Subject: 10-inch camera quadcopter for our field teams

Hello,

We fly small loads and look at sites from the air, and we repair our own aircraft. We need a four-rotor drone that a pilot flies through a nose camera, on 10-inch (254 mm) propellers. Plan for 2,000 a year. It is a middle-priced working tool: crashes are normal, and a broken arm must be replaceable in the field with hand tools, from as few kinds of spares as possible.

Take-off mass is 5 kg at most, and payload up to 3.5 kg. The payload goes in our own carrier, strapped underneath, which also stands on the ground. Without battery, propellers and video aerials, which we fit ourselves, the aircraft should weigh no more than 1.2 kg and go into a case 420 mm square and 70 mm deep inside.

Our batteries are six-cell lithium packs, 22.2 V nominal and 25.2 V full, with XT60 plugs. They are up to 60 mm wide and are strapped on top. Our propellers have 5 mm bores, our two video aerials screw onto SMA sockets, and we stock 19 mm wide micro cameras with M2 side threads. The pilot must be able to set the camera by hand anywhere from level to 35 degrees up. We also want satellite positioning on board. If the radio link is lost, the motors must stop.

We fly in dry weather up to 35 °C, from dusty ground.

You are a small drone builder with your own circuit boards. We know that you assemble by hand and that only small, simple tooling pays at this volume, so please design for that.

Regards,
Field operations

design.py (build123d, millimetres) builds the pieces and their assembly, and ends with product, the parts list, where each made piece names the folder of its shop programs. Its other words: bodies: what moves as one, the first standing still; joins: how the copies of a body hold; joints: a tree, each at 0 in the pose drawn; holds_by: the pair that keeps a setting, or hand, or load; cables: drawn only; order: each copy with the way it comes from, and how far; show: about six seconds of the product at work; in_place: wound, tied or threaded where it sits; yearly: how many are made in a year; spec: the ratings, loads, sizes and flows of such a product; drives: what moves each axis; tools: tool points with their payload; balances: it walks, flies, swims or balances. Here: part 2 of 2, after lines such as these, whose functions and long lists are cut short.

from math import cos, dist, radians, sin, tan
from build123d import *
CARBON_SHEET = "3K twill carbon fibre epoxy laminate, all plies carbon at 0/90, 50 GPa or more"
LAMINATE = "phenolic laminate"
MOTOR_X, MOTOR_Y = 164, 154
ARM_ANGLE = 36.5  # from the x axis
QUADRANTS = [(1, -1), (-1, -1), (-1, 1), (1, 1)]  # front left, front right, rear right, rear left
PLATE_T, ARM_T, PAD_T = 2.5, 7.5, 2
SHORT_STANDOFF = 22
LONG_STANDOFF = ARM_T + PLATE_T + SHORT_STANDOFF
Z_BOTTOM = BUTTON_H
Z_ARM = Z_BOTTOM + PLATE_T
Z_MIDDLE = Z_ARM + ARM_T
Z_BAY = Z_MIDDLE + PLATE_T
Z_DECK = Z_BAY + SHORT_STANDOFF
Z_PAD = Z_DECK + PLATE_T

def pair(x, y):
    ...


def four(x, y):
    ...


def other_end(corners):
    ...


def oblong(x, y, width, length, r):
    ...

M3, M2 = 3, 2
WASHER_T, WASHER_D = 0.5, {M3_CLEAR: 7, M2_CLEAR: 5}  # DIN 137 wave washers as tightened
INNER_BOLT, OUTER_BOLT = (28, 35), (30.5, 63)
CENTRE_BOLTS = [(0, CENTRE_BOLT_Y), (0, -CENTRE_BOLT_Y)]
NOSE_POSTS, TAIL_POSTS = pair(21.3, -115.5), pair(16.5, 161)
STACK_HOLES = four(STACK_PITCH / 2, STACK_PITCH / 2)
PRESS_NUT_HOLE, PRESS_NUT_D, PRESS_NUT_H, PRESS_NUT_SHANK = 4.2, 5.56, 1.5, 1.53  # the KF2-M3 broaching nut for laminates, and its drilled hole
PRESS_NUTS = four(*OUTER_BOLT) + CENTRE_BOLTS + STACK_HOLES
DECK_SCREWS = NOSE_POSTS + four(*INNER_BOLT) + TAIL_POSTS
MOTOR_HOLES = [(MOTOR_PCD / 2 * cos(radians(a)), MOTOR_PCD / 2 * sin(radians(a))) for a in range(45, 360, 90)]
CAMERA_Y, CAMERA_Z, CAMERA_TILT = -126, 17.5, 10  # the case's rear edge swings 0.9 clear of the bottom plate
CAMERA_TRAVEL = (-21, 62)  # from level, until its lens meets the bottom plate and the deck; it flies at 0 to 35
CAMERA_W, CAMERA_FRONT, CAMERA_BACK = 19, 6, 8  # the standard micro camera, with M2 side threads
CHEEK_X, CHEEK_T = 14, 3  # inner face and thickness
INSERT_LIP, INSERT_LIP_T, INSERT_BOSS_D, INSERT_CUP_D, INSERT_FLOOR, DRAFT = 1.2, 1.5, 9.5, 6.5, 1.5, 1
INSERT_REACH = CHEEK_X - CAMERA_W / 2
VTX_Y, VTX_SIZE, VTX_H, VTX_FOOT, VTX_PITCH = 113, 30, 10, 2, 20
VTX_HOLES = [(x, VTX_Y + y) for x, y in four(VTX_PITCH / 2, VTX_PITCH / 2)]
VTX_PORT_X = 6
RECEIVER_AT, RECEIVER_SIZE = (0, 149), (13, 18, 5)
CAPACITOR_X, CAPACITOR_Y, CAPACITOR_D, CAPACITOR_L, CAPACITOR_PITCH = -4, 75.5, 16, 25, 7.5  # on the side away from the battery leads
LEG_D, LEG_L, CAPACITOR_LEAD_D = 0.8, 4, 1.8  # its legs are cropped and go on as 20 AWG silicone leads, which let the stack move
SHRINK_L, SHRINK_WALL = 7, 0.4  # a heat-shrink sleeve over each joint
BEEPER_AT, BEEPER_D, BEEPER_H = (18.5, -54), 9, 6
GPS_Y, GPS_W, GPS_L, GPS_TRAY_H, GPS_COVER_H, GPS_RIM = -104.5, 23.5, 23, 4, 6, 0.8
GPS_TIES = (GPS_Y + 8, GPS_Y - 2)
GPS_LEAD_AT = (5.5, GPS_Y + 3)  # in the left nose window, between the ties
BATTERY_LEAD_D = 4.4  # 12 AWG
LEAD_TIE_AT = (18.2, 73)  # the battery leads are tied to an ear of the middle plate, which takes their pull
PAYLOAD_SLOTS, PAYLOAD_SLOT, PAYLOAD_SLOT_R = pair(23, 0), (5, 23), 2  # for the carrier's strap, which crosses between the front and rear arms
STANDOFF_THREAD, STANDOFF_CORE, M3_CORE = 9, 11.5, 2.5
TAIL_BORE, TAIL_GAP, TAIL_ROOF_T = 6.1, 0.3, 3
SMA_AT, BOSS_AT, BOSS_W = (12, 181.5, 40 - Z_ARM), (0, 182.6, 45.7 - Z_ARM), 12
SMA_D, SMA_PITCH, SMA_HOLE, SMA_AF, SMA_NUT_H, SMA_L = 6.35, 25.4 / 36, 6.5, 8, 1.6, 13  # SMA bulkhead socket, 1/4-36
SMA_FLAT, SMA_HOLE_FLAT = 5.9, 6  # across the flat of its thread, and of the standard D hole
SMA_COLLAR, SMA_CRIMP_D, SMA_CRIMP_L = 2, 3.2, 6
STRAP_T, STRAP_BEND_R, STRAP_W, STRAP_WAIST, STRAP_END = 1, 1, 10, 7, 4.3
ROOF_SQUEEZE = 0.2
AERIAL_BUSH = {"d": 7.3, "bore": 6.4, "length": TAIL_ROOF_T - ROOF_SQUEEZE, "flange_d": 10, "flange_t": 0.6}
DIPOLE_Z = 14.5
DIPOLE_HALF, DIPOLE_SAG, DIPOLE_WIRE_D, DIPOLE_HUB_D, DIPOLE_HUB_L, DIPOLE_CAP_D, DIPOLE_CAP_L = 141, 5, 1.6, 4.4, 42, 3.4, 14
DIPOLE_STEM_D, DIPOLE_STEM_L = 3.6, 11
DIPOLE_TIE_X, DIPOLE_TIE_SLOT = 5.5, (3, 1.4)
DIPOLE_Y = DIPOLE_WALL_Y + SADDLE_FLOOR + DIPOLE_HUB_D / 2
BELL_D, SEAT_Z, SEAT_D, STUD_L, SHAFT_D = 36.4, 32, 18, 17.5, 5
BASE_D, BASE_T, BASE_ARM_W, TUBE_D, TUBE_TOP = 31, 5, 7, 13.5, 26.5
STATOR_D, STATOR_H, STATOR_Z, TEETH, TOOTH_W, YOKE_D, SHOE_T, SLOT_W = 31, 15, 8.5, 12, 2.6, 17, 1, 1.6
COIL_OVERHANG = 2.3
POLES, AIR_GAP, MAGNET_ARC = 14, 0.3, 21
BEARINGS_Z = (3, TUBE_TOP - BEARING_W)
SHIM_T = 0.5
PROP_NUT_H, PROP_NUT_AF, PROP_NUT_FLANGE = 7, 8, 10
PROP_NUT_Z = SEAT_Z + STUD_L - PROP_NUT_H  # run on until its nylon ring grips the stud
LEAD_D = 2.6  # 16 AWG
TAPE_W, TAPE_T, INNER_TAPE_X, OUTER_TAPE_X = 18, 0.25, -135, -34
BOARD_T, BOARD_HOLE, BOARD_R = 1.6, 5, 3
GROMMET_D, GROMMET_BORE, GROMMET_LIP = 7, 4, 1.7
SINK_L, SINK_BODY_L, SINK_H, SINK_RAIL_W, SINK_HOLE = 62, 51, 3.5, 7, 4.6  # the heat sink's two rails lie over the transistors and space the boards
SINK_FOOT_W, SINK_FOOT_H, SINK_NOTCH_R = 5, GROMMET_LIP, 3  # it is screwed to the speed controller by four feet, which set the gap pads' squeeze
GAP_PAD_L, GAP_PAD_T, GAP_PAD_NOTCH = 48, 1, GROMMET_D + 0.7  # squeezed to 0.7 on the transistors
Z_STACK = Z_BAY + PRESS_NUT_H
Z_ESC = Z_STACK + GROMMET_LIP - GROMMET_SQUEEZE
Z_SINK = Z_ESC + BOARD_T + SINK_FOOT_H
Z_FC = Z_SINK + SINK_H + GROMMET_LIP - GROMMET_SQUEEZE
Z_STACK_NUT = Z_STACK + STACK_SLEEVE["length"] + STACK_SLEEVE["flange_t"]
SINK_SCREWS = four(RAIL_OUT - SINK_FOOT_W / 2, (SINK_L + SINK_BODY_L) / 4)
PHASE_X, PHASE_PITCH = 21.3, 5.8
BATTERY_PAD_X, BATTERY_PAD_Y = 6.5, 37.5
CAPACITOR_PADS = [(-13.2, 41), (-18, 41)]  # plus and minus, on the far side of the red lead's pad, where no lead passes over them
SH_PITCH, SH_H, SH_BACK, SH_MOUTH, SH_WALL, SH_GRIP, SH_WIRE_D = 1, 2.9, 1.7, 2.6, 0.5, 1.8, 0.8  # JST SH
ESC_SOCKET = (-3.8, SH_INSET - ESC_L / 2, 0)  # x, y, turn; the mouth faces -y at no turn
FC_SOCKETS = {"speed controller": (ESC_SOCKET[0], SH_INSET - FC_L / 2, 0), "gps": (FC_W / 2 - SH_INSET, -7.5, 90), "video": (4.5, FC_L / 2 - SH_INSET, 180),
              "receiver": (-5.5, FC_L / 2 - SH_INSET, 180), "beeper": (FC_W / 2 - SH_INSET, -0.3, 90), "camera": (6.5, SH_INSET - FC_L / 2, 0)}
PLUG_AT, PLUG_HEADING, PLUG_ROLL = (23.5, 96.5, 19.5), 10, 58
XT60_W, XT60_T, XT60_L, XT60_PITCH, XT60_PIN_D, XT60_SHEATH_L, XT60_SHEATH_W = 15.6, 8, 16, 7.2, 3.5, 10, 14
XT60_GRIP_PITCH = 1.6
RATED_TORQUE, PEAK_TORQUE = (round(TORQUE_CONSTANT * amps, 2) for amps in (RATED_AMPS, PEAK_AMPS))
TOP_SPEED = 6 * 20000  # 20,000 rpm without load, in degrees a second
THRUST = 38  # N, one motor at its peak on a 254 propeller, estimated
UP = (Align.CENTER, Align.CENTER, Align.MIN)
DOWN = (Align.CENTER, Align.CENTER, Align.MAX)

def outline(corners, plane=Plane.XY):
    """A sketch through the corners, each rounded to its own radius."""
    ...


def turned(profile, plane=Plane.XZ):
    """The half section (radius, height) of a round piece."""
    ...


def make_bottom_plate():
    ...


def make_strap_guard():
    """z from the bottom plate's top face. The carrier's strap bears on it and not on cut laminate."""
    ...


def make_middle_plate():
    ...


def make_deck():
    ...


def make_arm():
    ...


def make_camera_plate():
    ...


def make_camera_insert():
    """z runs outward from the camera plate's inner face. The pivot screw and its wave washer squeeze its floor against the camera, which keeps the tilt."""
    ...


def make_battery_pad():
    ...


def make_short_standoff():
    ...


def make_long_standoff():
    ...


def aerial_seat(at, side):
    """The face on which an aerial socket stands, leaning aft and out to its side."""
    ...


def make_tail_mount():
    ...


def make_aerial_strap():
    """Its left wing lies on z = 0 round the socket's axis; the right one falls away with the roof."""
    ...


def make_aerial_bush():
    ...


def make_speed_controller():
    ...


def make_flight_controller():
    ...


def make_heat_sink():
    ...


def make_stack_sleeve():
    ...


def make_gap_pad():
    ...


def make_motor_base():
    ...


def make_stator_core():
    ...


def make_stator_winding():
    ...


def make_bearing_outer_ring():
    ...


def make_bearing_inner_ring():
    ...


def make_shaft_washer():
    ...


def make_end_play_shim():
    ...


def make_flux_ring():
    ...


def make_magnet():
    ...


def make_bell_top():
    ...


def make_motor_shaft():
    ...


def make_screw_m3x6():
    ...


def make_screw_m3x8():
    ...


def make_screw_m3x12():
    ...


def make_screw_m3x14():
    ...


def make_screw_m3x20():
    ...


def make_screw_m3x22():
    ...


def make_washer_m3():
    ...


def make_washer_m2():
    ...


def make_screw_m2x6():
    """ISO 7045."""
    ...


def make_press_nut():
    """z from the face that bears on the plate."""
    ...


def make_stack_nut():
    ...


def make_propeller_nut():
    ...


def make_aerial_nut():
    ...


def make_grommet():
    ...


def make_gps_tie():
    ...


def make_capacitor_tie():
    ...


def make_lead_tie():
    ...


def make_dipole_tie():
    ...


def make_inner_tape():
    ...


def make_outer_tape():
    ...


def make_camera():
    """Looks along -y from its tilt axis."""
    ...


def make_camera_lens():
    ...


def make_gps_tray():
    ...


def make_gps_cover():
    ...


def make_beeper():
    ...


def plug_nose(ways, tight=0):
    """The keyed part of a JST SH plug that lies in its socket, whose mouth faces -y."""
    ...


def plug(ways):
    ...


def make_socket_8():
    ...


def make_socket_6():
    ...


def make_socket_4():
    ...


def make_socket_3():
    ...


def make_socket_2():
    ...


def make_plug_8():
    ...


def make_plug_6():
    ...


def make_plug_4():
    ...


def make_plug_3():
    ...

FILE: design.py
def make_plug_2():
    return plug(2)


VTX_SOCKET = Location((FC_SOCKETS["video"][0], SH_MOUTH - VTX_SIZE / 2, VTX_FOOT + 1))
RECEIVER_SOCKET = Location((0, SH_MOUTH - RECEIVER_SIZE[1] / 2, 1))


def make_video_transmitter():
    with BuildPart() as unit:
        extrude(outline(oblong(0, 0, VTX_SIZE, VTX_SIZE, 3), Plane.XY.offset(VTX_FOOT)), VTX_H - VTX_FOOT)
        with Locations((0, 0, VTX_H)):
            with GridLocations(3, 0, 8, 1):
                Box(1.6, VTX_SIZE, 2, align=DOWN, mode=Mode.SUBTRACT)  # between the cooling fins
        with GridLocations(VTX_PITCH, VTX_PITCH, 2, 2):
            Cylinder(2.5, VTX_FOOT, align=UP)
            Cylinder(M2 / 2, 5, align=UP, mode=Mode.SUBTRACT)
        with Locations(*[Plane((x, y, VTX_H / 2), z_dir=(0, 1, 0)) for x, y in pair(VTX_PORT_X, VTX_SIZE / 2)]):
            Cylinder(1.8, 3, align=UP)  # MMCX aerial ports
        with Locations(VTX_SOCKET):
            add(plug_nose(6), mode=Mode.SUBTRACT)
    return unit.part


def make_receiver():
    with BuildPart() as unit:
        Box(*RECEIVER_SIZE, align=UP)
        fillet(unit.edges().filter_by(Axis.Y), 0.8)
        with Locations(RECEIVER_SOCKET):
            add(plug_nose(4), mode=Mode.SUBTRACT)
    return unit.part


def make_capacitor():
    """Lies along y, with its legs toward -y."""
    with BuildPart() as can:
        with Locations(Plane.XZ):
            Cylinder(CAPACITOR_D / 2, CAPACITOR_L)
        fillet(can.edges().filter_by(GeomType.CIRCLE), 0.8)
        with Locations(Plane.XZ.offset(CAPACITOR_L / 2)):
            with Locations(*pair(CAPACITOR_PITCH / 2, 0)):
                Cylinder(LEG_D / 2, LEG_L, align=UP)
    return can.part


def make_leg_sleeve():
    """Shrunk down on a leg of the capacitor, its joint and the end of its lead; z from the can."""
    inside = [(LEG_D / 2 + 0.02, 0), (LEG_D / 2 + 0.02, LEG_L / 2), (CAPACITOR_LEAD_D / 2 + 0.02, LEG_L - 1), (CAPACITOR_LEAD_D / 2 + 0.02, SHRINK_L)]
    with BuildPart() as sleeve:
        revolve(turned(inside + [(r + SHRINK_WALL, z) for r, z in reversed(inside)]))
    return sleeve.part


def make_aerial_socket():
    """z from the face that bears under the panel."""
    with BuildPart() as sma:
        Cylinder(SMA_D / 2, SMA_L, align=UP)
        chamfer(sma.edges().group_by(Axis.Z)[-1], 0.4)
        split(bisect_by=Plane.ZX.offset(SMA_FLAT - SMA_D / 2), keep=Keep.BOTTOM)
        with BuildSketch():
            RegularPolygon(SMA_AF / 2, 6, major_radius=False, rotation=30)
        extrude(amount=-SMA_COLLAR)
        Cylinder(SMA_CRIMP_D / 2, SMA_COLLAR + SMA_CRIMP_L, align=DOWN)
        with Locations((0, 0, SMA_L)):
            CounterBoreHole(0.5, 2.3, 1.9, 5)
    return sma.part


def make_dipole():
    with BuildPart() as dipole:
        with BuildLine(Plane.XZ) as element:
            TangentArc((DIPOLE_HUB_L / 2 - 1, 0), (DIPOLE_HALF - DIPOLE_CAP_L / 2, -DIPOLE_SAG), tangent=(1, 0))
        path = element.edge()
        with BuildSketch(Plane(path @ 0, z_dir=path % 0)):
            Circle(DIPOLE_WIRE_D / 2)
        sweep(path=path)
        with BuildPart(Plane(path @ 1, z_dir=path % 1)) as cap:
            Cylinder(DIPOLE_CAP_D / 2, DIPOLE_CAP_L)
            fillet(cap.edges().filter_by(GeomType.CIRCLE), 1.2)
        mirror(about=Plane.YZ)
        with BuildPart(Plane.YZ) as hub:
            Cylinder(DIPOLE_HUB_D / 2, DIPOLE_HUB_L)
            chamfer(hub.edges().filter_by(GeomType.CIRCLE), 0.8)
        with Locations(Plane.XZ):
            Cylinder(DIPOLE_STEM_D / 2, DIPOLE_STEM_L, align=UP)
    return dipole.part


def xt60_section(width, thickness, z):
    """Square on the plus side, which is -x, and bevelled on the minus side."""
    x, y = width / 2, thickness / 2
    half = [(x, y - 2.6, 0.5), (x - 2.6, y, 0.5), (-x, y, 0.8)]
    return outline(half + other_end(half), Plane.XY.offset(z))


def sheath_catch():
    """The barbed tongue between the plug's solder cups, over which the sheath is pushed."""
    with BuildPart() as tongue:
        side = [(2, XT60_SHEATH_L), (2, XT60_SHEATH_L - 2), (2.4, XT60_SHEATH_L - 2), (1.6, XT60_SHEATH_L - 4)]
        extrude(turned(side + [(-y, z) for y, z in reversed(side)], Plane.YZ), 0.8, both=True)
    return tongue.part


def make_battery_plug():
    mouth = XT60_SHEATH_L + XT60_L
    with BuildPart() as housing:
        extrude(xt60_section(XT60_W, XT60_T, XT60_SHEATH_L), XT60_L)
        extrude(xt60_section(XT60_W - 1.8, XT60_T - 1.6, mouth), -XT60_L / 2, mode=Mode.SUBTRACT)
        with Locations(*pair(XT60_PITCH / 2, 0)):
            Hole(XT60_PIN_D / 2)
        add(sheath_catch())
        with Locations(*[Plane((0, side * XT60_T / 2, XT60_SHEATH_L + XT60_L / 4), x_dir=(1, 0, 0), z_dir=(0, side, 0)) for side in (1, -1)]):
            with GridLocations(0, XT60_GRIP_PITCH, 1, 4):
                Box(XT60_W / 2, XT60_GRIP_PITCH / 2, 0.3, align=DOWN, mode=Mode.SUBTRACT)  # between the ribs of its grip
    return housing.part


def make_plug_pin():
    with BuildPart() as pin:
        with Locations((0, 0, XT60_SHEATH_L)):
            Cylinder(XT60_PIN_D / 2, XT60_L - 1, align=UP)
            fillet(pin.edges().group_by(Axis.Z)[-1], 0.8)
            Cylinder(BATTERY_LEAD_D / 2, XT60_SHEATH_L / 2, align=DOWN)  # solder cup
    return pin.part


def make_plug_sheath():
    with BuildPart() as sheath:
        extrude(xt60_section(XT60_SHEATH_W, XT60_T - 0.4, 0), XT60_SHEATH_L)
        with Locations(*pair(XT60_PITCH / 2, 0)):
            Hole(BATTERY_LEAD_D / 2 + 0.1)
        add(sheath_catch(), mode=Mode.SUBTRACT)
    return sheath.part


PLUG_WAY = Vector(sin(radians(PLUG_HEADING)), cos(radians(PLUG_HEADING)), 0)
PLUG_FRAME = Plane(PLUG_AT, x_dir=Vector(PLUG_WAY.Y, -PLUG_WAY.X, 0).rotate(Axis((0, 0, 0), PLUG_WAY), PLUG_ROLL), z_dir=PLUG_WAY)


def battery_lead(side, over):
    """From its pad on the speed controller, past the capacitor and under the tie, to its cup in the plug; side -1 is plus."""
    aft, r = Vector(0, 1, 0), BATTERY_LEAD_D / 2
    pad, tie = Vector(side * BATTERY_PAD_X, BATTERY_PAD_Y, Z_ESC + BOARD_T + r), Vector(LEAD_TIE_AT[0] + side * r, LEAD_TIE_AT[1], Z_BAY + r)
    enter, end = (PLUG_FRAME.from_local_coords((side * XT60_PITCH / 2, 0, along)) for along in (-1, XT60_SHEATH_L / 2))
    with BuildPart() as lead:
        with BuildLine():
            Line(pad - 4 * aft, pad + 3 * aft)
            Spline(pad + 3 * aft, *over, tie - 2 * aft, tangents=[aft, aft])
            Line(tie - 2 * aft, tie + 2 * aft)
            Spline(tie + 2 * aft, enter, tangents=[aft, PLUG_WAY])
            Line(enter, end)
        with BuildSketch(Plane(pad - 4 * aft, z_dir=aft)):
            Circle(r)
        sweep()
    return lead.part


def make_red_lead():
    return battery_lead(-1, [(5, 56, 21)])


def make_black_lead():
    return battery_lead(1, [(14.5, 56, 20)])


# ======== Places
def motor_frame(sx, sy):
    """On an arm's top face at its motor axis, with x outward."""
    return Plane((sx * MOTOR_X, sy * MOTOR_Y, Z_MIDDLE), x_dir=(sx * cos(radians(ARM_ANGLE)), sy * sin(radians(ARM_ANGLE)), 0), z_dir=(0, 0, 1))


def from_below(x, y, z):
    return Location((x, y, z), (180, 0, 0))


def board_socket(x, y, turn, z):
    return Location((x, y, z + BOARD_T), (0, 0, turn))


MOTORS = [motor_frame(*quadrant).location for quadrant in QUADRANTS]
ARMS = [motor * (Pos(0, 0, -ARM_T) if sx * sy > 0 else Rot(180, 0, 0)) for motor, (sx, sy) in zip(MOTORS, QUADRANTS)]  # two are turned over
CAMERA = Location((0, CAMERA_Y, CAMERA_Z), (-CAMERA_TILT, 0, 0))
CHEEKS = [Plane((x, CAMERA_Y, CAMERA_Z), x_dir=(0, 1, 0), z_dir=(1, 0, 0)).location for x in (CHEEK_X, -CHEEK_X - CHEEK_T)]
INSERTS = [Plane((side * CHEEK_X, CAMERA_Y, CAMERA_Z), x_dir=(0, 1, 0), z_dir=(side, 0, 0)).location for side in (1, -1)]
AERIALS = [Pos(0, 0, Z_ARM) * aerial_seat(SMA_AT, side).location for side in (1, -1)]
STRAP_Z, BUSH_TOP = -TAIL_ROOF_T - STRAP_T, AERIAL_BUSH["flange_t"] - ROOF_SQUEEZE  # from an aerial's seat
CAPACITOR = Location((CAPACITOR_X, CAPACITOR_Y, Z_ARM + CAPACITOR_D / 2))
LEGS = [CAPACITOR * Location((x, y, 0), (90, 0, 0)) for x, y in pair(CAPACITOR_PITCH / 2, -CAPACITOR_L / 2)]  # plus and minus
VTX, RECEIVER = Location((0, VTX_Y, Z_ARM)), Location((*RECEIVER_AT, Z_ARM))
SOCKETS_8 = [board_socket(*ESC_SOCKET, Z_ESC), board_socket(*FC_SOCKETS["speed controller"], Z_FC)]
SOCKETS_4 = [board_socket(*FC_SOCKETS[name], Z_FC) for name in ("gps", "receiver")]
SOCKET_6, SOCKET_3, SOCKET_2 = (board_socket(*FC_SOCKETS[name], Z_FC) for name in ("video", "camera", "beeper"))
PLUGS_4, PLUGS_6 = SOCKETS_4 + [RECEIVER * RECEIVER_SOCKET], [SOCKET_6, VTX * VTX_SOCKET]
DIPOLE_TIES = [Plane((x, DIPOLE_Y - DIPOLE_HUB_D / 2, DIPOLE_Z), x_dir=(0, 0, 1), z_dir=(0, 1, 0)).location for x in (DIPOLE_TIE_X, -DIPOLE_TIE_X)]

if __name__ == "__main__":
    arm, short_standoff, long_standoff, cheek, insert = make_arm(), make_short_standoff(), make_long_standoff(), make_camera_plate(), make_camera_insert()
    base, core, winding, flux_ring, magnet = make_motor_base(), make_stator_core(), make_stator_winding(), make_flux_ring(), make_magnet()
    bell_top, shaft, washer, shim = make_bell_top(), make_motor_shaft(), make_shaft_washer(), make_end_play_shim()
    outer_ring, inner_ring = make_bearing_outer_ring(), make_bearing_inner_ring()
    m3x6, m3x8, m3x12, m3x14, m3x20, m2x6 = make_screw_m3x6(), make_screw_m3x8(), make_screw_m3x12(), make_screw_m3x14(), make_screw_m3x20(), make_screw_m2x6()
    m3x22, washer_m3, washer_m2 = make_screw_m3x22(), make_washer_m3(), make_washer_m2()
    press_nut, stack_nut, propeller_nut, aerial_nut, grommet = make_press_nut(), make_stack_nut(), make_propeller_nut(), make_aerial_nut(), make_grommet()
    inner_tape, outer_tape, gps_tie, aerial_socket, plug_pin = make_inner_tape(), make_outer_tape(), make_gps_tie(), make_aerial_socket(), make_plug_pin()
    socket_8, socket_4, plug_8, plug_6, plug_4 = make_socket_8(), make_socket_4(), make_plug_8(), make_plug_6(), make_plug_4()
    gap_pad, dipole_tie, stack_sleeve, aerial_bush, leg_sleeve = make_gap_pad(), make_dipole_tie(), make_stack_sleeve(), make_aerial_bush(), make_leg_sleeve()
    strap_guard = make_strap_guard()
    assembly = Compound(children=[
        Location((0, 0, Z_BOTTOM)) * make_bottom_plate(),  # Bottom plate-1
        *[Location((x, y, Z_ARM)) * strap_guard for x, y in PAYLOAD_SLOTS],  # Strap guard
        *[place * arm for place in ARMS],  # Arm
        Location((0, 0, Z_MIDDLE)) * make_middle_plate(),  # Middle plate-1
        Location((0, 0, Z_DECK)) * make_deck(),  # Deck-1
        Location((0, 0, Z_PAD)) * make_battery_pad(),  # Battery pad-1
        *[Location((x, y, Z_BAY)) * short_standoff for x, y in four(*INNER_BOLT)],  # Short standoff
        *[Location((x, y, Z_ARM)) * long_standoff for x, y in NOSE_POSTS + TAIL_POSTS],  # Long standoff
        *[Location((x, y, Z_BAY)) * press_nut for x, y in PRESS_NUTS],  # Press nut
        *[from_below(x, y, Z_BOTTOM) * m3x20 for x, y in four(*INNER_BOLT)],  # Inner arm screw
        *[from_below(x, y, Z_BOTTOM) * m3x14 for x, y in four(*OUTER_BOLT) + CENTRE_BOLTS],  # Clamp screw
        *[from_below(x, y, Z_BOTTOM) * m3x8 for x, y in NOSE_POSTS + TAIL_POSTS],  # Standoff screw
        *[Location((x, y, Z_PAD)) * m3x8 for x, y in DECK_SCREWS],  # Deck screw
        *[place * base for place in MOTORS],  # Motor base
        *[place * core for place in MOTORS],  # Stator core
        *[place * winding for place in MOTORS],  # Stator winding
        *[place * Pos(0, 0, z) * outer_ring for place in MOTORS for z in BEARINGS_Z],  # Bearing outer ring
        *[place * Pos(0, 0, z) * inner_ring for place in MOTORS for z in BEARINGS_Z],  # Bearing inner ring
        *[place * shaft for place in MOTORS],  # Motor shaft
        *[place * bell_top for place in MOTORS],  # Bell top
        *[place * flux_ring for place in MOTORS],  # Flux ring
        *[place * Rot(0, 0, 360 * k / POLES) * magnet for place in MOTORS for k in range(POLES)],  # Magnet
        *[place * Pos(0, 0, TUBE_TOP) * shim for place in MOTORS],  # End play shim
        *[place * Pos(0, 0, BEARINGS_Z[0] - SHIM_T) * washer for place in MOTORS],  # Shaft washer
        *[place * from_below(0, 0, BEARINGS_Z[0] - SHIM_T) * m3x6 for place in MOTORS],  # Shaft screw
        *[place * Pos(0, 0, PROP_NUT_Z) * propeller_nut for place in MOTORS],  # Propeller nut
        *[place * from_below(x, y, -ARM_T) * washer_m3 for place in MOTORS for x, y in MOTOR_HOLES],  # Motor washer
        *[place * from_below(x, y, -ARM_T - WASHER_T) * m3x12 for place in MOTORS for x, y in MOTOR_HOLES],  # Motor screw
        *[place * inner_tape for place in MOTORS],  # Inner tape
        *[place * outer_tape for place in MOTORS],  # Outer tape
        *[from_below(x, y, Z_MIDDLE) * m3x22 for x, y in STACK_HOLES],  # Stack screw
        *[Location((x, y, z - GROMMET_LIP)) * grommet for z in (Z_ESC, Z_FC) for x, y in STACK_HOLES],  # Grommet
        Location((0, 0, Z_ESC)) * make_speed_controller(),  # Speed controller-1
        *[Location((0, 0, Z_SINK - GAP_PAD_T), (0, 0, turn)) * gap_pad for turn in (0, 180)],  # Gap pad
        Location((0, 0, Z_SINK)) * make_heat_sink(),  # Heat sink-1
        *[from_below(x, y, Z_ESC) * m2x6 for x, y in SINK_SCREWS],  # Sink screw
        Location((0, 0, Z_FC)) * make_flight_controller(),  # Flight controller-1
        *[Location((x, y, Z_STACK)) * stack_sleeve for x, y in STACK_HOLES],  # Stack sleeve
        *[Location((x, y, Z_STACK_NUT)) * stack_nut for x, y in STACK_HOLES],  # Stack nut
        *[place * socket_8 for place in SOCKETS_8],  # Ribbon socket
        *[place * plug_8 for place in SOCKETS_8],  # Ribbon plug
        *[place * socket_4 for place in SOCKETS_4],  # Signal socket
        *[place * plug_4 for place in PLUGS_4],  # Signal plug
        SOCKET_6 * make_socket_6(),  # Video socket-1
        *[place * plug_6 for place in PLUGS_6],  # Video plug
        SOCKET_3 * make_socket_3(),  # Camera socket-1
        SOCKET_3 * make_plug_3(),  # Camera plug-1
        SOCKET_2 * make_socket_2(),  # Beeper socket-1
        SOCKET_2 * make_plug_2(),  # Beeper plug-1
        Location((*BEEPER_AT, Z_BAY)) * make_beeper(),  # Beeper-1
        CAPACITOR * make_capacitor(),  # Capacitor-1
        *[place * leg_sleeve for place in LEGS],  # Leg sleeve
        Location((CAPACITOR_X, CAPACITOR_Y, Z_ARM)) * make_capacitor_tie(),  # Capacitor tie-1
        Location() * make_red_lead(),  # Red lead-1
        Location() * make_black_lead(),  # Black lead-1
        Location((*LEAD_TIE_AT, Z_BAY)) * make_lead_tie(),  # Lead tie-1
        PLUG_FRAME.location * make_battery_plug(),  # Battery plug-1
        PLUG_FRAME.location * make_plug_sheath(),  # Plug sheath-1
        *[PLUG_FRAME.location * Pos(side * XT60_PITCH / 2, 0) * plug_pin for side in (-1, 1)],  # Plug pin
        *[place * cheek for place in CHEEKS],  # Camera plate
        *[place * insert for place in INSERTS],  # Camera insert
        CAMERA * make_camera(),  # Camera-1
        CAMERA * make_camera_lens(),  # Camera lens-1
        *[place * Pos(0, 0, INSERT_FLOOR - INSERT_REACH) * washer_m2 for place in INSERTS],  # Camera washer
        *[place * Pos(0, 0, INSERT_FLOOR - INSERT_REACH + WASHER_T) * m2x6 for place in INSERTS],  # Camera screw
        Location((0, GPS_Y, Z_PAD)) * make_gps_tray(),  # GPS tray-1
        Location((0, GPS_Y, Z_PAD + GPS_TRAY_H)) * make_gps_cover(),  # GPS cover-1
        *[Location((0, y, Z_PAD)) * gps_tie for y in GPS_TIES],  # GPS tie
        VTX * make_video_transmitter(),  # Video transmitter-1
        *[from_below(x, y, Z_BOTTOM) * m2x6 for x, y in VTX_HOLES],  # Transmitter screw
        RECEIVER * make_receiver(),  # Receiver-1
        Location((0, 0, Z_ARM)) * make_tail_mount(),  # Tail mount-1
        AERIALS[0] * Pos(0, 0, STRAP_Z) * make_aerial_strap(),  # Aerial strap-1
        *[place * Pos(0, 0, STRAP_Z) * aerial_socket for place in AERIALS],  # Aerial socket
        *[place * Pos(0, 0, -TAIL_ROOF_T) * aerial_bush for place in AERIALS],  # Aerial bush
        *[place * Pos(0, 0, BUSH_TOP) * aerial_nut for place in AERIALS],  # Aerial nut
        Location((0, DIPOLE_Y, DIPOLE_Z)) * make_dipole(),  # Dipole-1
        *[place * dipole_tie for place in DIPOLE_TIES],  # Dipole tie
    ])


# ======== Cables
def cable(d, colour, *stations):
    """Through stations (point, direction), or (point, direction, body) where that isn't the frame."""
    return {"d": d, "finish": f"{colour} rubber",
            "through": [[(body or ["frame"])[0], list(Vector(point)), list(Vector(way).normalized())] for point, way, *body in stations]}


def station(place, point, way):
    """A point and direction on a placed piece."""
    start = (place * Pos(point)).position
    return start, (place * Pos(Vector(point) + Vector(way))).position - start

# The three ways of the rear left motor's leads: they arch over the middle plate's edge and pass the standoff one above another, touching neither
PHASE_WAYS = [[((39.4, 64.5, 17.2), (-6, -5, 6)), ((28.8, 55.2, 20.1), (-1, -1, 0)), ((22.1, 44, 20.9), (-2, -10, 0)), ((21.9, 33.1, 20.7), (1, -14, 0)), ((22.4, 22.1, 20.9), (-1, -10, -1))],
              [((40.5, 62.2, 16.4), (-5, -4, 3)), ((30, 52.6, 20.6), (-7, -7, 3)), ((21.9, 42.2, 23.5), (-1, -3, 0)), ((23.5, 30.8, 23.3), (4, -5, 0)), ((28.8, 16.2, 20.9), (-2, -7, -1))],
              [((42.1, 60.1, 16.5), (-8, -6, 5)), ((31.1, 50, 21.6), (-2, -2, 1)), ((22.9, 40, 25.7), (-3, -7, 1)), ((24, 27.2, 25.8), (4, -7, 0)), ((30.2, 12.7, 22.2), (-1, -6, -2))]]
PHASE_ENTRY = (10, 74, 74)  # degrees from the board's edge, at which each comes onto its pad


def phase_lead(sx, sy, lane):
    """From the winding, along the arm under both tapes, inside the standoff, and round onto its pad. Lane 0 ends furthest from the middle."""
    motor, y, low, entry = motor_frame(sx, sy).location, sx * sy * (1 - lane) * LEAD_D, LEAD_D / 2 + 0.05, radians(PHASE_ENTRY[lane])
    along_arm = [((-10.5, y, STATOR_Z - COIL_OVERHANG - LEAD_D / 2), (-1, 0, -0.4)), ((OUTER_TAPE_X + TAPE_W / 2, y, low), (-1, 0, 0)),
                 ((INNER_TAPE_X - TAPE_W / 2, y, low), (-1, 0, 0))]
    pad = ((PHASE_X, (2.5 - lane) * PHASE_PITCH, Z_ESC + BOARD_T + LEAD_D / 2), (-sin(entry), -cos(entry), 0))
    in_bay = [[(sx * x, sy * y, z) for x, y, z in stop] for stop in PHASE_WAYS[lane] + [pad]]
    return cable(LEAD_D, "black", *[station(motor, *s) for s in along_arm], *in_bay)


def loom(colours, start, through, end=None):
    """One wire a pin from the plug at start, side by side through the stations, into the plug at end."""
    wires = []
    for k, colour in enumerate(colours):
        across = (k - (len(colours) - 1) / 2) * SH_PITCH
        side = station(start, (0, 0, 0), (1, 0, 0))[1]
        stations = [station(start, (across, -SH_MOUTH - SH_GRIP, SH_H / 2), (0, -1, 0))]
        stations += [(Vector(point) + Vector(spread[0] if spread else side) * across, way) for point, way, *spread in through]
        if end:
            stations.append(station(end, (across * side.dot(station(end, (0, 0, 0), (1, 0, 0))[1]), -SH_MOUTH - SH_GRIP, SH_H / 2), (0, 1, 0)))
        wires.append(cable(SH_WIRE_D, colour, *stations))
    return wires


FORE, AFT, RISE, FALL = (0, -1, 0), (0, 1, 0), (0, 0, 1), (0, 0, -1)
SERIAL = ("black", "red", "yellow", "white")  # ground, supply, transmit, receive
VIDEO = ("black", "red", "brown", "yellow", "green", "blue")  # ground, 12 V, transmit, receive
RIBBON_Z, RIBBON_R, RIBBON_Y = Z_ESC + BOARD_T + SH_H / 2, (Z_FC - Z_ESC) / 2, ESC_SOCKET[1] - SH_MOUTH - SH_GRIP - 1
PLUG_Z = Z_FC + BOARD_T + SH_H / 2
COAX_D = 1.8  # RG178
CAPACITOR_WAYS = [[((-1.8, 50.6, 14.1), (-5, -6.5, 6)), ((-8.6, 46.2, 19.1), (-8, -4.5, 4)), (-3, -10, -2)],  # a slack S each, and its direction at the pad
                  [((-7.6, 51.4, 13.9), (0, -11, 10)), ((-12, 46.5, 20.6), (-5, -2.2, 2)), (-4, -10, -6)]]

# Rails
#   22.2 V (25.2 V full): battery -> XT60 -> 12 AWG leads -> speed controller, with two 26 V suppressors and, on 20 AWG leads, the capacitor across it.
#     The bridges chop it, so the battery gives less than the windings carry: hovering at 5 kg, 19 A in each winding and 39 A from the battery;
#     at rated torque, 40 A and 128 A. Plug and leads bear 60 A for long (25 A in each winding) and 180 A for seconds, and the flight controller
#     holds the sum to that. There is no main fuse, which would drop the aircraft; a short trips the bridges at 250 A
#   22.2 V, 1 A fuse, 0.15 A taken: ribbon -> flight controller's 5 V 1 A converter -> receiver, satellite module and beeper, each by its own loom
#   22.2 V, 2 A fuse, 0.6 A taken: ribbon -> flight controller's 12 V 1 A converter, which limits its own current -> video transmitter and camera.
#   3.3 V: one regulator on each board -> processors, gyroscope, barometer and on-screen display
# Drives and signals
#   motors 1 to 4: a bridge of six 40 V 1.2 milliohm transistors each, under the heat sink -> three soldered 16 AWG leads; 40 A rated, 58 A peak.
#     They brake electrically and have no encoder: comparators find the idle phase's crossing, and a rotor that gives none is switched off
#   ribbon: flight supply, ground, current reading, video supply and the four motor signals, each through 1 kilohm on the speed controller
# camera -> three-core lead -> flight controller
#   dipole -> coaxial lead -> receiver -> loom -> flight controller; video transmitter -> two coaxial leads -> aerial sockets
#   stop: the pilot's enable switch, or a lost link, stops all four bridges; pulling the battery plug isolates the aircraft
CABLES = [
    *[phase_lead(sx, sy, lane) for sx, sy in QUADRANTS for lane in range(3)],
    *[cable(CAPACITOR_LEAD_D, colour, station(leg, (0, 0, LEG_L), RISE), station(leg, (0, 0, SHRINK_L), RISE), *way, ((*pad, Z_ESC + BOARD_T + CAPACITOR_LEAD_D / 2), entry))
      for colour, leg, (*way, entry), pad in zip(("red", "black"), LEGS, CAPACITOR_WAYS, CAPACITOR_PADS)],
    *loom(("red", "black", "white", "orange", "brown", "yellow", "green", "blue"), SOCKETS_8[0],
          [((ESC_SOCKET[0], RIBBON_Y, RIBBON_Z), FORE), ((ESC_SOCKET[0], RIBBON_Y - RIBBON_R, RIBBON_Z + RIBBON_R), RISE), ((ESC_SOCKET[0], RIBBON_Y, PLUG_Z), AFT)], SOCKETS_8[1]),
    *loom(SERIAL, SOCKETS_4[0], [((26.5, -13, PLUG_Z), FORE, (1, 0, 0)), ((18, -35, PLUG_Z + 0.5), (-0.2, -1, 0), (1, 0, 0)), ((13, -62, 26), (-0.3, -1, -0.5), (1, 0, 0)),
                                 ((10, -77, 9), FORE, (1, 0, 0)), ((7, -92, 8), FORE, (1, 0, 0)), ((*GPS_LEAD_AT, 19), RISE, (1, 0, 0)), ((*GPS_LEAD_AT, Z_PAD), RISE, (1, 0, 0))]),  # with a loop of slack
    *loom(VIDEO, SOCKET_6, [((4.5, 45, 30.5), AFT), ((4.5, 82, 25), (0, 1, -0.4)), ((4.5, 91, 14), (0, 0.3, -1))], PLUGS_6[1]),
    *loom(SERIAL, SOCKETS_4[1], [((-5.5, 42, 30), AFT), ((-3, 90, 22), (0, 1, -0.15)), ((0, 126, 16.5), (0, 1, -0.3)), ((0, 132.5, 11), (0, 0.5, -1))], PLUGS_4[2]),
    *loom(("black", "red"), SOCKET_2, [((26, -5.5, 30), (0, -1, 0.2), (1, 0, 0)), ((22, -35, 30.5), (0, -1, -0.1), (1, 0, 0)), ((27, -59.5, 22.5), (0, -1, -0.5), (1, 0, 0)),
                                       ((23, -64, 19), (-1, 0, -0.4), FORE), ((BEEPER_AT[0], BEEPER_AT[1] - BEEPER_D / 2, Z_BAY + 3), AFT, (-1, 0, 0))]),
    cable(2, "black", (*station(CAMERA, (0, CAMERA_BACK, 3), AFT), "camera"), ((-9, -98, 9), (-0.2, 1, 0)), ((-4, -70, 20), (0.2, 1, 0.5)),
          station(SOCKET_3, (0, -SH_MOUTH - SH_GRIP, SH_H / 2), AFT)),
    *[cable(COAX_D, "tan", station(VTX, (side * VTX_PORT_X, VTX_SIZE / 2 + 3, VTX_H / 2), AFT), ((side * 4, 162, 15), AFT), ((side * 6, 173, 18), (side * 0.5, 0.7, 0.6)),
            station(aerial, (0, 0, STRAP_Z - SMA_COLLAR - SMA_CRIMP_L), RISE)) for side, aerial in zip((1, -1), AERIALS)],
    cable(1.13, "black", ((0, DIPOLE_Y - DIPOLE_STEM_L, DIPOLE_Z), FORE), station(RECEIVER, (0, RECEIVER_SIZE[1] / 2, RECEIVER_SIZE[2] / 2), FORE)),
]


# ======== Product
def copies(name, first, last=None):
    """Copies 1 to first, or first to last."""
    return [f"{name}-{k}" for k in (range(first, last + 1) if last else range(1, first + 1))]


def of_motor(k, **counts):
    return [copy for name, n in counts.items() for copy in copies(name.replace("_", " "), (k - 1) * n + 1, k * n)]


def rotor(k):
    return of_motor(k, Motor_shaft=1, Bell_top=1, Flux_ring=1, Magnet=POLES, Bearing_inner_ring=2, End_play_shim=1, Shaft_washer=1, Shaft_screw=1)


def stator(k):
    return of_motor(k, Motor_base=1, Stator_core=1, Stator_winding=1, Bearing_outer_ring=2)


def put(what, way=None, travel=None):
    return {"put": what, "from": list(way), "travel": travel} if way else {"put": what}


def thread(male, d, pitch, start, end):
    return {"male": male, "d": d, "pitch": pitch, "from": list(start), "to": list(end)}


def carbon(folder):
    return {"folder": folder, "material": LAMINATE, "stock": CARBON_SHEET, "finish": "#45484d plastic"}


def post(folder, length):
    return {"folder": folder, "material": "aluminium 7075-T6", "finish": "black anodised",
            "threads": [thread(False, M3, 0.5, (0, 0, 0), (0, 0, STANDOFF_THREAD)), thread(False, M3, 0.5, (0, 0, length), (0, 0, length - STANDOFF_THREAD))]}


def unit(name, material, finish, grams, **more):
    return {"bought": name, "material": material, "finish": finish, "grams": grams, **more}


def mouth(place):
    return tuple(station(place, (0, 0, 0), FORE)[1])


def outward(place):
    return tuple(station(place, (0, 0, 0), RISE)[1])


MOTOR = "brushless outrunner motor 3115 with ribbed bell, 900 KV, shaft 5, 25.2 V 58 A"
BATTERY_LEAD = "battery lead with XT60H plug, 12 AWG silicone wire"
FPV_CAMERA = "micro FPV camera, 19 mm, 5 to 24 V 1 W"
GPS = "GPS satellite receiver module in its case, 5 V 0.2 W"
SMA = "SMA bulkhead socket, 1/4-36 with a flat, for RG178"
TAPE = "PVC insulating tape, 18 wide"
FC_SOCKET_COPIES = ["Ribbon socket-2", "Video socket-1", "Camera socket-1", "Beeper socket-1"] + copies("Signal socket", 2)
ROTORS = ("front left", "front right", "rear right", "rear left")
TURNS = (-1, 1, -1, 1)  # diagonal rotors turn the same way


def spin(angle):
    return {f"{name} rotor": way * angle for name, way in zip(ROTORS, TURNS)}


product = {
    "name": "10-inch FPV quadcopter",
    "yearly": 2000,
    "pieces": {
        "Bottom plate": carbon("bottom_plate"),
        "Middle plate": carbon("middle_plate"),
        "Deck": {**carbon("deck"), "finish": "#62666c plastic"},
        "Arm": carbon("arm"),
        "Camera plate": carbon("camera_plate"),
        "Camera insert": {"folder": "camera_insert", "material": "TPU", "finish": "black plastic"},
        "Strap guard": {"folder": "strap_guard", "material": "TPU", "finish": "black plastic"},
        "Battery pad": {"folder": "battery_pad", "material": "rubber EPDM", "finish": "#34363b rubber"},
        "Short standoff": post("short_standoff", SHORT_STANDOFF),
        "Long standoff": post("long_standoff", LONG_STANDOFF),
        "Tail mount": {"folder": "tail_mount", "material": "TPU", "finish": "#25262a plastic"},
        "Speed controller": {"folder": "speed_controller", "material": "FR4", "finish": "#1c1d21 plastic"},
        "Flight controller": {"folder": "flight_controller", "material": "FR4", "finish": "#1c1d21 plastic"},
        "Heat sink": {"folder": "heat_sink", "material": "aluminium 6063-T6", "finish": "black anodised",
                      "threads": [thread(False, M2, 0.4, (x, y, -SINK_FOOT_H), (x, y, SINK_H)) for x, y in SINK_SCREWS]},
        "Stack sleeve": {"folder": "stack_sleeve", "material": "aluminium 7075-T6", "finish": "black anodised"},
        "Aerial bush": {"folder": "aerial_bush", "material": "aluminium 7075-T6", "finish": "black anodised"},
        "Aerial strap": {"folder": "aerial_strap", "material": "stainless steel 304", "finish": "stainless steel"},
        "Gap pad": {"folder": "gap_pad", "material": "silicone", "finish": "grey rubber"},  # the soft, heat-conducting grade of 6 W/mK
        "Press nut": unit("broaching nut KF2-M3 with knurled shank, for laminates", "steel", "zinc steel", 0.3,
                          threads=[thread(False, M3, 0.5, (0, 0, PRESS_NUT_H), (0, 0, -PRESS_NUT_SHANK))]),
        "Inner arm screw": {"bought": "ISO7380 M3x20", "finish": "stainless steel"},
        "Clamp screw": {"bought": "ISO7380 M3x14", "finish": "stainless steel"},
        "Standoff screw": {"bought": "ISO7380 M3x8", "finish": "stainless steel"},
        "Deck screw": {"bought": "ISO7380 M3x8", "finish": "stainless steel"},
        "Motor screw": {"bought": "ISO7380 M3x12", "finish": "stainless steel"},  # it enters 4, the most that the motor allows
        "Motor washer": {"bought": "DIN137 M3"},
        "Stack screw": {"bought": "ISO7380 M3x22", "finish": "stainless steel"},
        "Stack nut": {"bought": "ISO10511 M3"},
        "Sink screw": {"bought": "ISO7045 M2x6"},
        "Camera screw": {"bought": "ISO7045 M2x6"},
        "Camera washer": {"bought": "DIN137 M2"},
        "Transmitter screw": {"bought": "ISO7045 M2x6"},
        "Motor base": unit(MOTOR, "aluminium 7075", "black anodised", 8.5, threads=[thread(False, M3, 0.5, (x, y, 0), (x, y, BASE_T)) for x, y in MOTOR_HOLES]),
        "Stator core": unit(MOTOR, "silicon steel", "dark grey steel", 37),
        "Stator winding": unit(MOTOR, "copper", "#4a2416 paint", 20),
        "Bearing outer ring": unit(MOTOR, "bearing steel", "steel", 1.3),
        "Bearing inner ring": unit(MOTOR, "bearing steel", "steel", 0.6),
        "Motor shaft": unit(MOTOR, "stainless steel", "steel", 6.5, threads=[thread(True, SHAFT_D, 0.8, (0, 0, SEAT_Z + 4), (0, 0, SEAT_Z + STUD_L))]),
        "Bell top": unit(MOTOR, "aluminium 7075", "#b3202e paint", 6.5),
        "Flux ring": unit(MOTOR, "steel", "black paint", 13.4),
        "Magnet": unit(MOTOR, "neodymium", "nickel", 1.05),
        "End play shim": unit(MOTOR, "brass", "brass", 0.1),
        "Shaft washer": unit(MOTOR, "steel", "steel", 0.1),
        "Shaft screw": unit(MOTOR, "steel", "steel", 0.5),
        "Propeller nut": unit("flanged lock nut M5 with nylon insert", "steel", "zinc steel", 1.8, threads=[thread(False, SHAFT_D, 0.8, (0, 0, 0), (0, 0, PROP_NUT_H - 2))]),
        "Inner tape": unit(TAPE, "PVC", "#26272b plastic", 0.4, flexible=True),
        "Outer tape": unit(TAPE, "PVC", "#26272b plastic", 0.3, flexible=True),
        "Grommet": unit("silicone damping grommet, bore 4, for a 5 mm hole in a 1.6 mm board", "silicone", "blue rubber", 0.11),
        "Ribbon socket": unit("JST SH socket SM08B-SRSS-TB", "PA6", "ivory plastic", 0.2),
        "Video socket": unit("JST SH socket SM06B-SRSS-TB", "PA6", "ivory plastic", 0.16),
        "Camera socket": unit("JST SH socket SM03B-SRSS-TB", "PA6", "ivory plastic", 0.1),
        "Signal socket": unit("JST SH socket SM04B-SRSS-TB", "PA6", "ivory plastic", 0.12),
        "Beeper socket": unit("JST SH socket SM02B-SRSS-TB", "PA6", "ivory plastic", 0.08),
        "Ribbon plug": unit("JST SH plug SHR-08V-S-B", "PA6", "white plastic", 0.15),
        "Video plug": unit("JST SH plug SHR-06V-S-B", "PA6", "white plastic", 0.12),
        "Camera plug": unit("JST SH plug SHR-03V-S-B", "PA6", "white plastic", 0.06),
        "Signal plug": unit("JST SH plug SHR-04V-S-B", "PA6", "white plastic", 0.08),
        "Beeper plug": unit("JST SH plug SHR-02V-S-B", "PA6", "white plastic", 0.05),
        "Beeper": unit("active beeper 9 mm, 5 V 30 mA", "PBT", "#55648c plastic", 0.8),
        "Capacitor": unit("low-ESR electrolytic capacitor 2200 uF 35 V, 16 x 25", "aluminium", "#1d2230 plastic", 8),
        "Leg sleeve": unit("adhesive-lined heat-shrink sleeve 3:1, 3 mm", "polyolefin", "black plastic", 0.03, flexible=True),
        "Capacitor tie": unit("cable tie 2.5 x 100, nylon, 80 N", "pa66", "black plastic", 0.3, flexible=True),
        "Lead tie": unit("cable tie 2.5 x 100, nylon, 80 N", "pa66", "black plastic", 0.3, flexible=True),
        "Dipole tie": unit("cable tie 2.5 x 100, nylon, 80 N", "pa66", "black plastic", 0.2, flexible=True),
        "GPS tie": unit("cable tie 2.5 x 160, nylon, 80 N", "pa66", "black plastic", 0.4, flexible=True),
        "Red lead": unit(BATTERY_LEAD, "copper", "#d8322c rubber", 4),
        "Black lead": unit(BATTERY_LEAD, "copper", "black rubber", 3.8),
        "Battery plug": unit(BATTERY_LEAD, "PA6", "#f0b93c plastic", 1.5),
        "Plug sheath": unit(BATTERY_LEAD, "PA6", "#565b66 plastic", 0.8),
        "Plug pin": unit(BATTERY_LEAD, "brass", "gold", 1.2),
        "Camera": unit(FPV_CAMERA, "ABS", "black plastic", 8,
                       threads=[thread(False, M2, 0.4, (side * CAMERA_W / 2, 0, 0), (side * (CAMERA_W / 2 - 5), 0, 0)) for side in (1, -1)]),
        "Camera lens": unit(FPV_CAMERA, "glass", "#14161c glass", 0.2),
        "GPS tray": unit(GPS, "ABS", "#77797e plastic", 3),
        "GPS cover": unit(GPS, "ABS", "#ecdfdc plastic", 6),
        "Video transmitter": unit("video transmitter 5.8 GHz with heat sink and two aerial ports, 7 to 26 V 8 W", "aluminium", "grey anodised", 17,
                                  threads=[thread(False, M2, 0.4, (x, y - VTX_Y, 0), (x, y - VTX_Y, 5)) for x, y in VTX_HOLES]),
        "Receiver": unit("radio control receiver module, 5 V 0.5 W", "FR4", "black plastic", 2),
        "Aerial socket": unit(SMA, "brass", "gold", 3.5, threads=[thread(True, SMA_D, SMA_PITCH, (0, 0, 1), (0, 0, SMA_L))]),
        "Aerial nut": unit("SMA panel nut 1/4-36", "brass", "gold", 0.3, threads=[thread(False, SMA_D, SMA_PITCH, (0, 0, 0), (0, 0, SMA_NUT_H))]),
        "Dipole": unit("T dipole aerial, 280 long", "PVC", "black plastic", 6),
    },
    "bodies": {"frame": [], **{f"{name} bell": rotor(k) + [f"Propeller nut-{k}"] for k, name in enumerate(ROTORS, 1)},
               "camera": ["Camera-1", "Camera lens-1"] + copies("Camera washer", 2) + copies("Camera screw", 2)},
    "joins": [
        *[[nut, "Middle plate-1", "press"] for nut in copies("Press nut", len(PRESS_NUTS))],
        *[[f"{wrap} tape-{k}", f"Arm-{k}", "glue"] for wrap in ("Inner", "Outer") for k in (1, 2, 3, 4)],  # the tape's own adhesive
        *[[f"Camera insert-{k}", f"Camera plate-{k}", "press"] for k in (1, 2)],
        *[[guard, "Bottom plate-1", "press"] for guard in copies("Strap guard", 2)],
        *[[part, "Speed controller-1", "solder"] for part in ("Red lead-1", "Black lead-1", "Ribbon socket-1")],
        *[[part, "Flight controller-1", "solder"] for part in FC_SOCKET_COPIES],
        # the plugs are keyed, and held by the friction lock of their kind
        *[[f"{kind} plug-{k}", f"{kind} socket-{k}", "press"] for kind, n in (("Ribbon", 2), ("Signal", 2), ("Video", 1), ("Camera", 1), ("Beeper", 1)) for k in range(1, n + 1)],
        ["Video plug-2", "Video transmitter-1", "press"],
        ["Signal plug-3", "Receiver-1", "press"],
        ["Battery pad-1", "Deck-1", "glue"],  # self-adhesive
        *[[pad, "Heat sink-1", "glue"] for pad in copies("Gap pad", 2)],  # by its own tack
        ["Beeper-1", "Middle plate-1", "glue"],  # this and the receiver lie on double-sided tape, which also insulates them
        ["Receiver-1", "Bottom plate-1", "glue"],
        *[[sleeve, "Capacitor-1", "glue"] for sleeve in copies("Leg sleeve", 2)],  # by its lining
        *[["Capacitor tie-1", part, "tie"] for part in ("Capacitor-1", "Bottom plate-1")],
        *[["Lead tie-1", part, "tie"] for part in ("Red lead-1", "Black lead-1", "Middle plate-1")],
        *[[tie, part, "tie"] for tie in copies("GPS tie", 2) for part in ("GPS cover-1", "Deck-1")],
        *[[pin, "Battery plug-1", "press"] for pin in copies("Plug pin", 2)],  # moulded in by the plug's maker
        *[[lead, pin, "solder"] for lead, pin in zip(("Red lead-1", "Black lead-1"), copies("Plug pin", 2))],
        *[[tie, part, "tie"] for tie in copies("Dipole tie", 2) for part in ("Dipole-1", "Tail mount-1")],
    ],
    "joints": [
        *[{"name": f"{name} rotor", "type": "hinge", "on": "frame", "moves": f"{name} bell", "at": [sx * MOTOR_X, sy * MOTOR_Y, Z_MIDDLE + SEAT_Z], "axis": [0, 0, 1]}
          for name, (sx, sy) in zip(ROTORS, QUADRANTS)],
        {"name": "camera tilt", "type": "hinge", "on": "frame", "moves": "camera", "at": [0, CAMERA_Y, CAMERA_Z], "axis": [-1, 0, 0],
         "range": [end - CAMERA_TILT for end in CAMERA_TRAVEL], "holds_by": ["Camera insert-1", "Camera-1"]},
    ],
    "drives": [{"joint": f"{name} rotor", "by": [f"Stator core-{k}", f"Flux ring-{k}"], "rated": RATED_TORQUE, "peak": PEAK_TORQUE, "speed": TOP_SPEED}
               for k, name in enumerate(ROTORS, 1)],
    "tools": [{"on": "Bottom plate-1", "at": [0, 0, Z_BOTTOM], "payload_kg": 3.5}],
    "balances": True,
    "cables": CABLES,
    "order": [
        # the frame is built on a board with four rests under the motor seats; the inner screws stand on it, and locate the arms and the middle plate
        put(["Bottom plate-1"]),
        put(copies("Strap guard", 2), RISE, 10),
        put(copies("Inner arm screw", 4), FALL, 25),
        *[put([arm], RISE, 20) for arm in copies("Arm", 4)],
        {"group": "middle", "steps": [put(["Middle plate-1"]), put(copies("Press nut", len(PRESS_NUTS)), RISE, 10), put(copies("Stack screw", 4), FALL, 25)]},
        put(["@middle"], RISE, 20),
        put(copies("Short standoff", 4), RISE, 20),
        put(copies("Clamp screw", 6), FALL, 20),
        put(copies("Long standoff", 4), RISE, 20),
        put(copies("Standoff screw", 4), FALL, 15),
        *[put(stator(k) + rotor(k), RISE, 20) for k in (1, 2, 3, 4)],
        put(copies("Motor washer", 16), FALL, 5),
        put(copies("Motor screw", 16), FALL, 20),
        {"group": "can", "steps": [put(["Capacitor-1"]), put(copies("Leg sleeve", 2), FORE, 10)]},
        put(["@can"], RISE, 30),
        {"put": ["Capacitor tie-1"], "in_place": "tied"},
        {"group": "video", "steps": [put(["Video transmitter-1"]), put(["Video plug-2"], FORE, 10)]},
        put(["@video"], RISE, 30),
        put(copies("Transmitter screw", 4), FALL, 15),
        {"group": "radio", "steps": [put(["Receiver-1"]), put(["Signal plug-3"], FORE, 10)]},
        put(["@radio"], RISE, 40),
        {"group": "cooler", "steps": [put(["Heat sink-1"]), put(copies("Gap pad", 2), FALL, 5)]},
        {"group": "power", "steps": [put(["Speed controller-1"]), put(["Ribbon socket-1"], RISE, 10), put(copies("Grommet", 4), RISE, 10),
                                     put(["Red lead-1", "Black lead-1", "Battery plug-1", "Plug sheath-1"] + copies("Plug pin", 2), RISE, 20),
                                     put(["@cooler"], RISE, 20), put(copies("Sink screw", 4), FALL, 10)]},
        put(["@power"], RISE, 30),
        {"put": ["Lead tie-1"], "in_place": "tied"},
        put(["Ribbon plug-1"], FORE, 8),
        {"put": copies("Inner tape", 4) + copies("Outer tape", 4), "in_place": "wound"},
        {"group": "control", "steps": [put(["Flight controller-1"]), put(FC_SOCKET_COPIES, RISE, 10),
                                       put(copies("Grommet", 5, 8), RISE, 10)]},
        put(["@control"], RISE, 20),
        put(copies("Stack sleeve", 4), RISE, 20),
        put(copies("Stack nut", 4), RISE, 12),
        put(["Beeper-1"], RISE, 20),
        *[put([name], mouth(place), 5) for name, place in (("Ribbon plug-2", SOCKETS_8[1]), ("Beeper plug-1", SOCKET_2), ("Video plug-1", SOCKET_6), ("Signal plug-2", SOCKETS_4[1]))],
        *[{"group": f"cheek {k}", "steps": [put([f"Camera plate-{k}"]), put([f"Camera insert-{k}"], (-side, 0, 0), 10)]} for k, side in ((1, 1), (2, -1))],
        {"group": "eye", "steps": [put(["Camera-1", "Camera lens-1"]), put(["@cheek 1"], (1, 0, 0), 15), put(["@cheek 2"], (-1, 0, 0), 15),
                                   *[put([f"Camera {part}-{k}"], (side, 0, 0), 15) for part in ("washer", "screw") for k, side in ((1, 1), (2, -1))]]},
        put(["@eye"], RISE, 40),
        put(["Camera plug-1"], mouth(SOCKET_3), 5),
        {"group": "tail", "steps": [put(["Tail mount-1"]), put(["Aerial strap-1"], FALL, 45),
                                    *[{"put": [f"Aerial socket-{k}"], "path": [list(Vector(outward(place)) * -(SMA_L + 1)), [0, 0, -LONG_STANDOFF]]} for k, place in enumerate(AERIALS, 1)],
                                    *[put([f"Aerial {part}-{k}"], outward(place), 15) for part in ("bush", "nut") for k, place in enumerate(AERIALS, 1)],
                                    put(["Dipole-1"], AFT, 20), {"put": copies("Dipole tie", 2), "in_place": "tied"}]},
        put(["@tail"], RISE, 40),
        {"group": "lid", "steps": [put(["Deck-1"]), put(["GPS tray-1", "GPS cover-1"], RISE, 10), {"put": copies("GPS tie", 2), "in_place": "tied"}]},
        put(["@lid"], RISE, 20),
        put(copies("Deck screw", len(DECK_SCREWS)), RISE, 15),
        put(["Signal plug-1"], mouth(SOCKETS_4[0]), 15),  # the satellite module's, from the open side
        put(["Battery pad-1"], RISE, 10),
        put(copies("Propeller nut", 4), RISE, 10),
    ],
    "show": [
        {"move": {"camera tilt": -5 - CAMERA_TILT}, "seconds": 0.7},
        {"move": {"camera tilt": 35 - CAMERA_TILT}, "seconds": 1},
        {"move": spin(360), "seconds": 1.3},
        {"move": spin(2520), "seconds": 3, "steady": True},
        {"move": {"camera tilt": 0}, "seconds": 0.6},
    ],
    "spec": {
        "grams": 950,
        "volts": 22.2,
        "loads": [{"on": f"Motor base-{k}", "newtons": THRUST, "way": [0, 0, 1], "at": [sx * MOTOR_X, sy * MOTOR_Y, Z_MIDDLE]} for k, (sx, sy) in enumerate(QUADRANTS, 1)],
    },
}
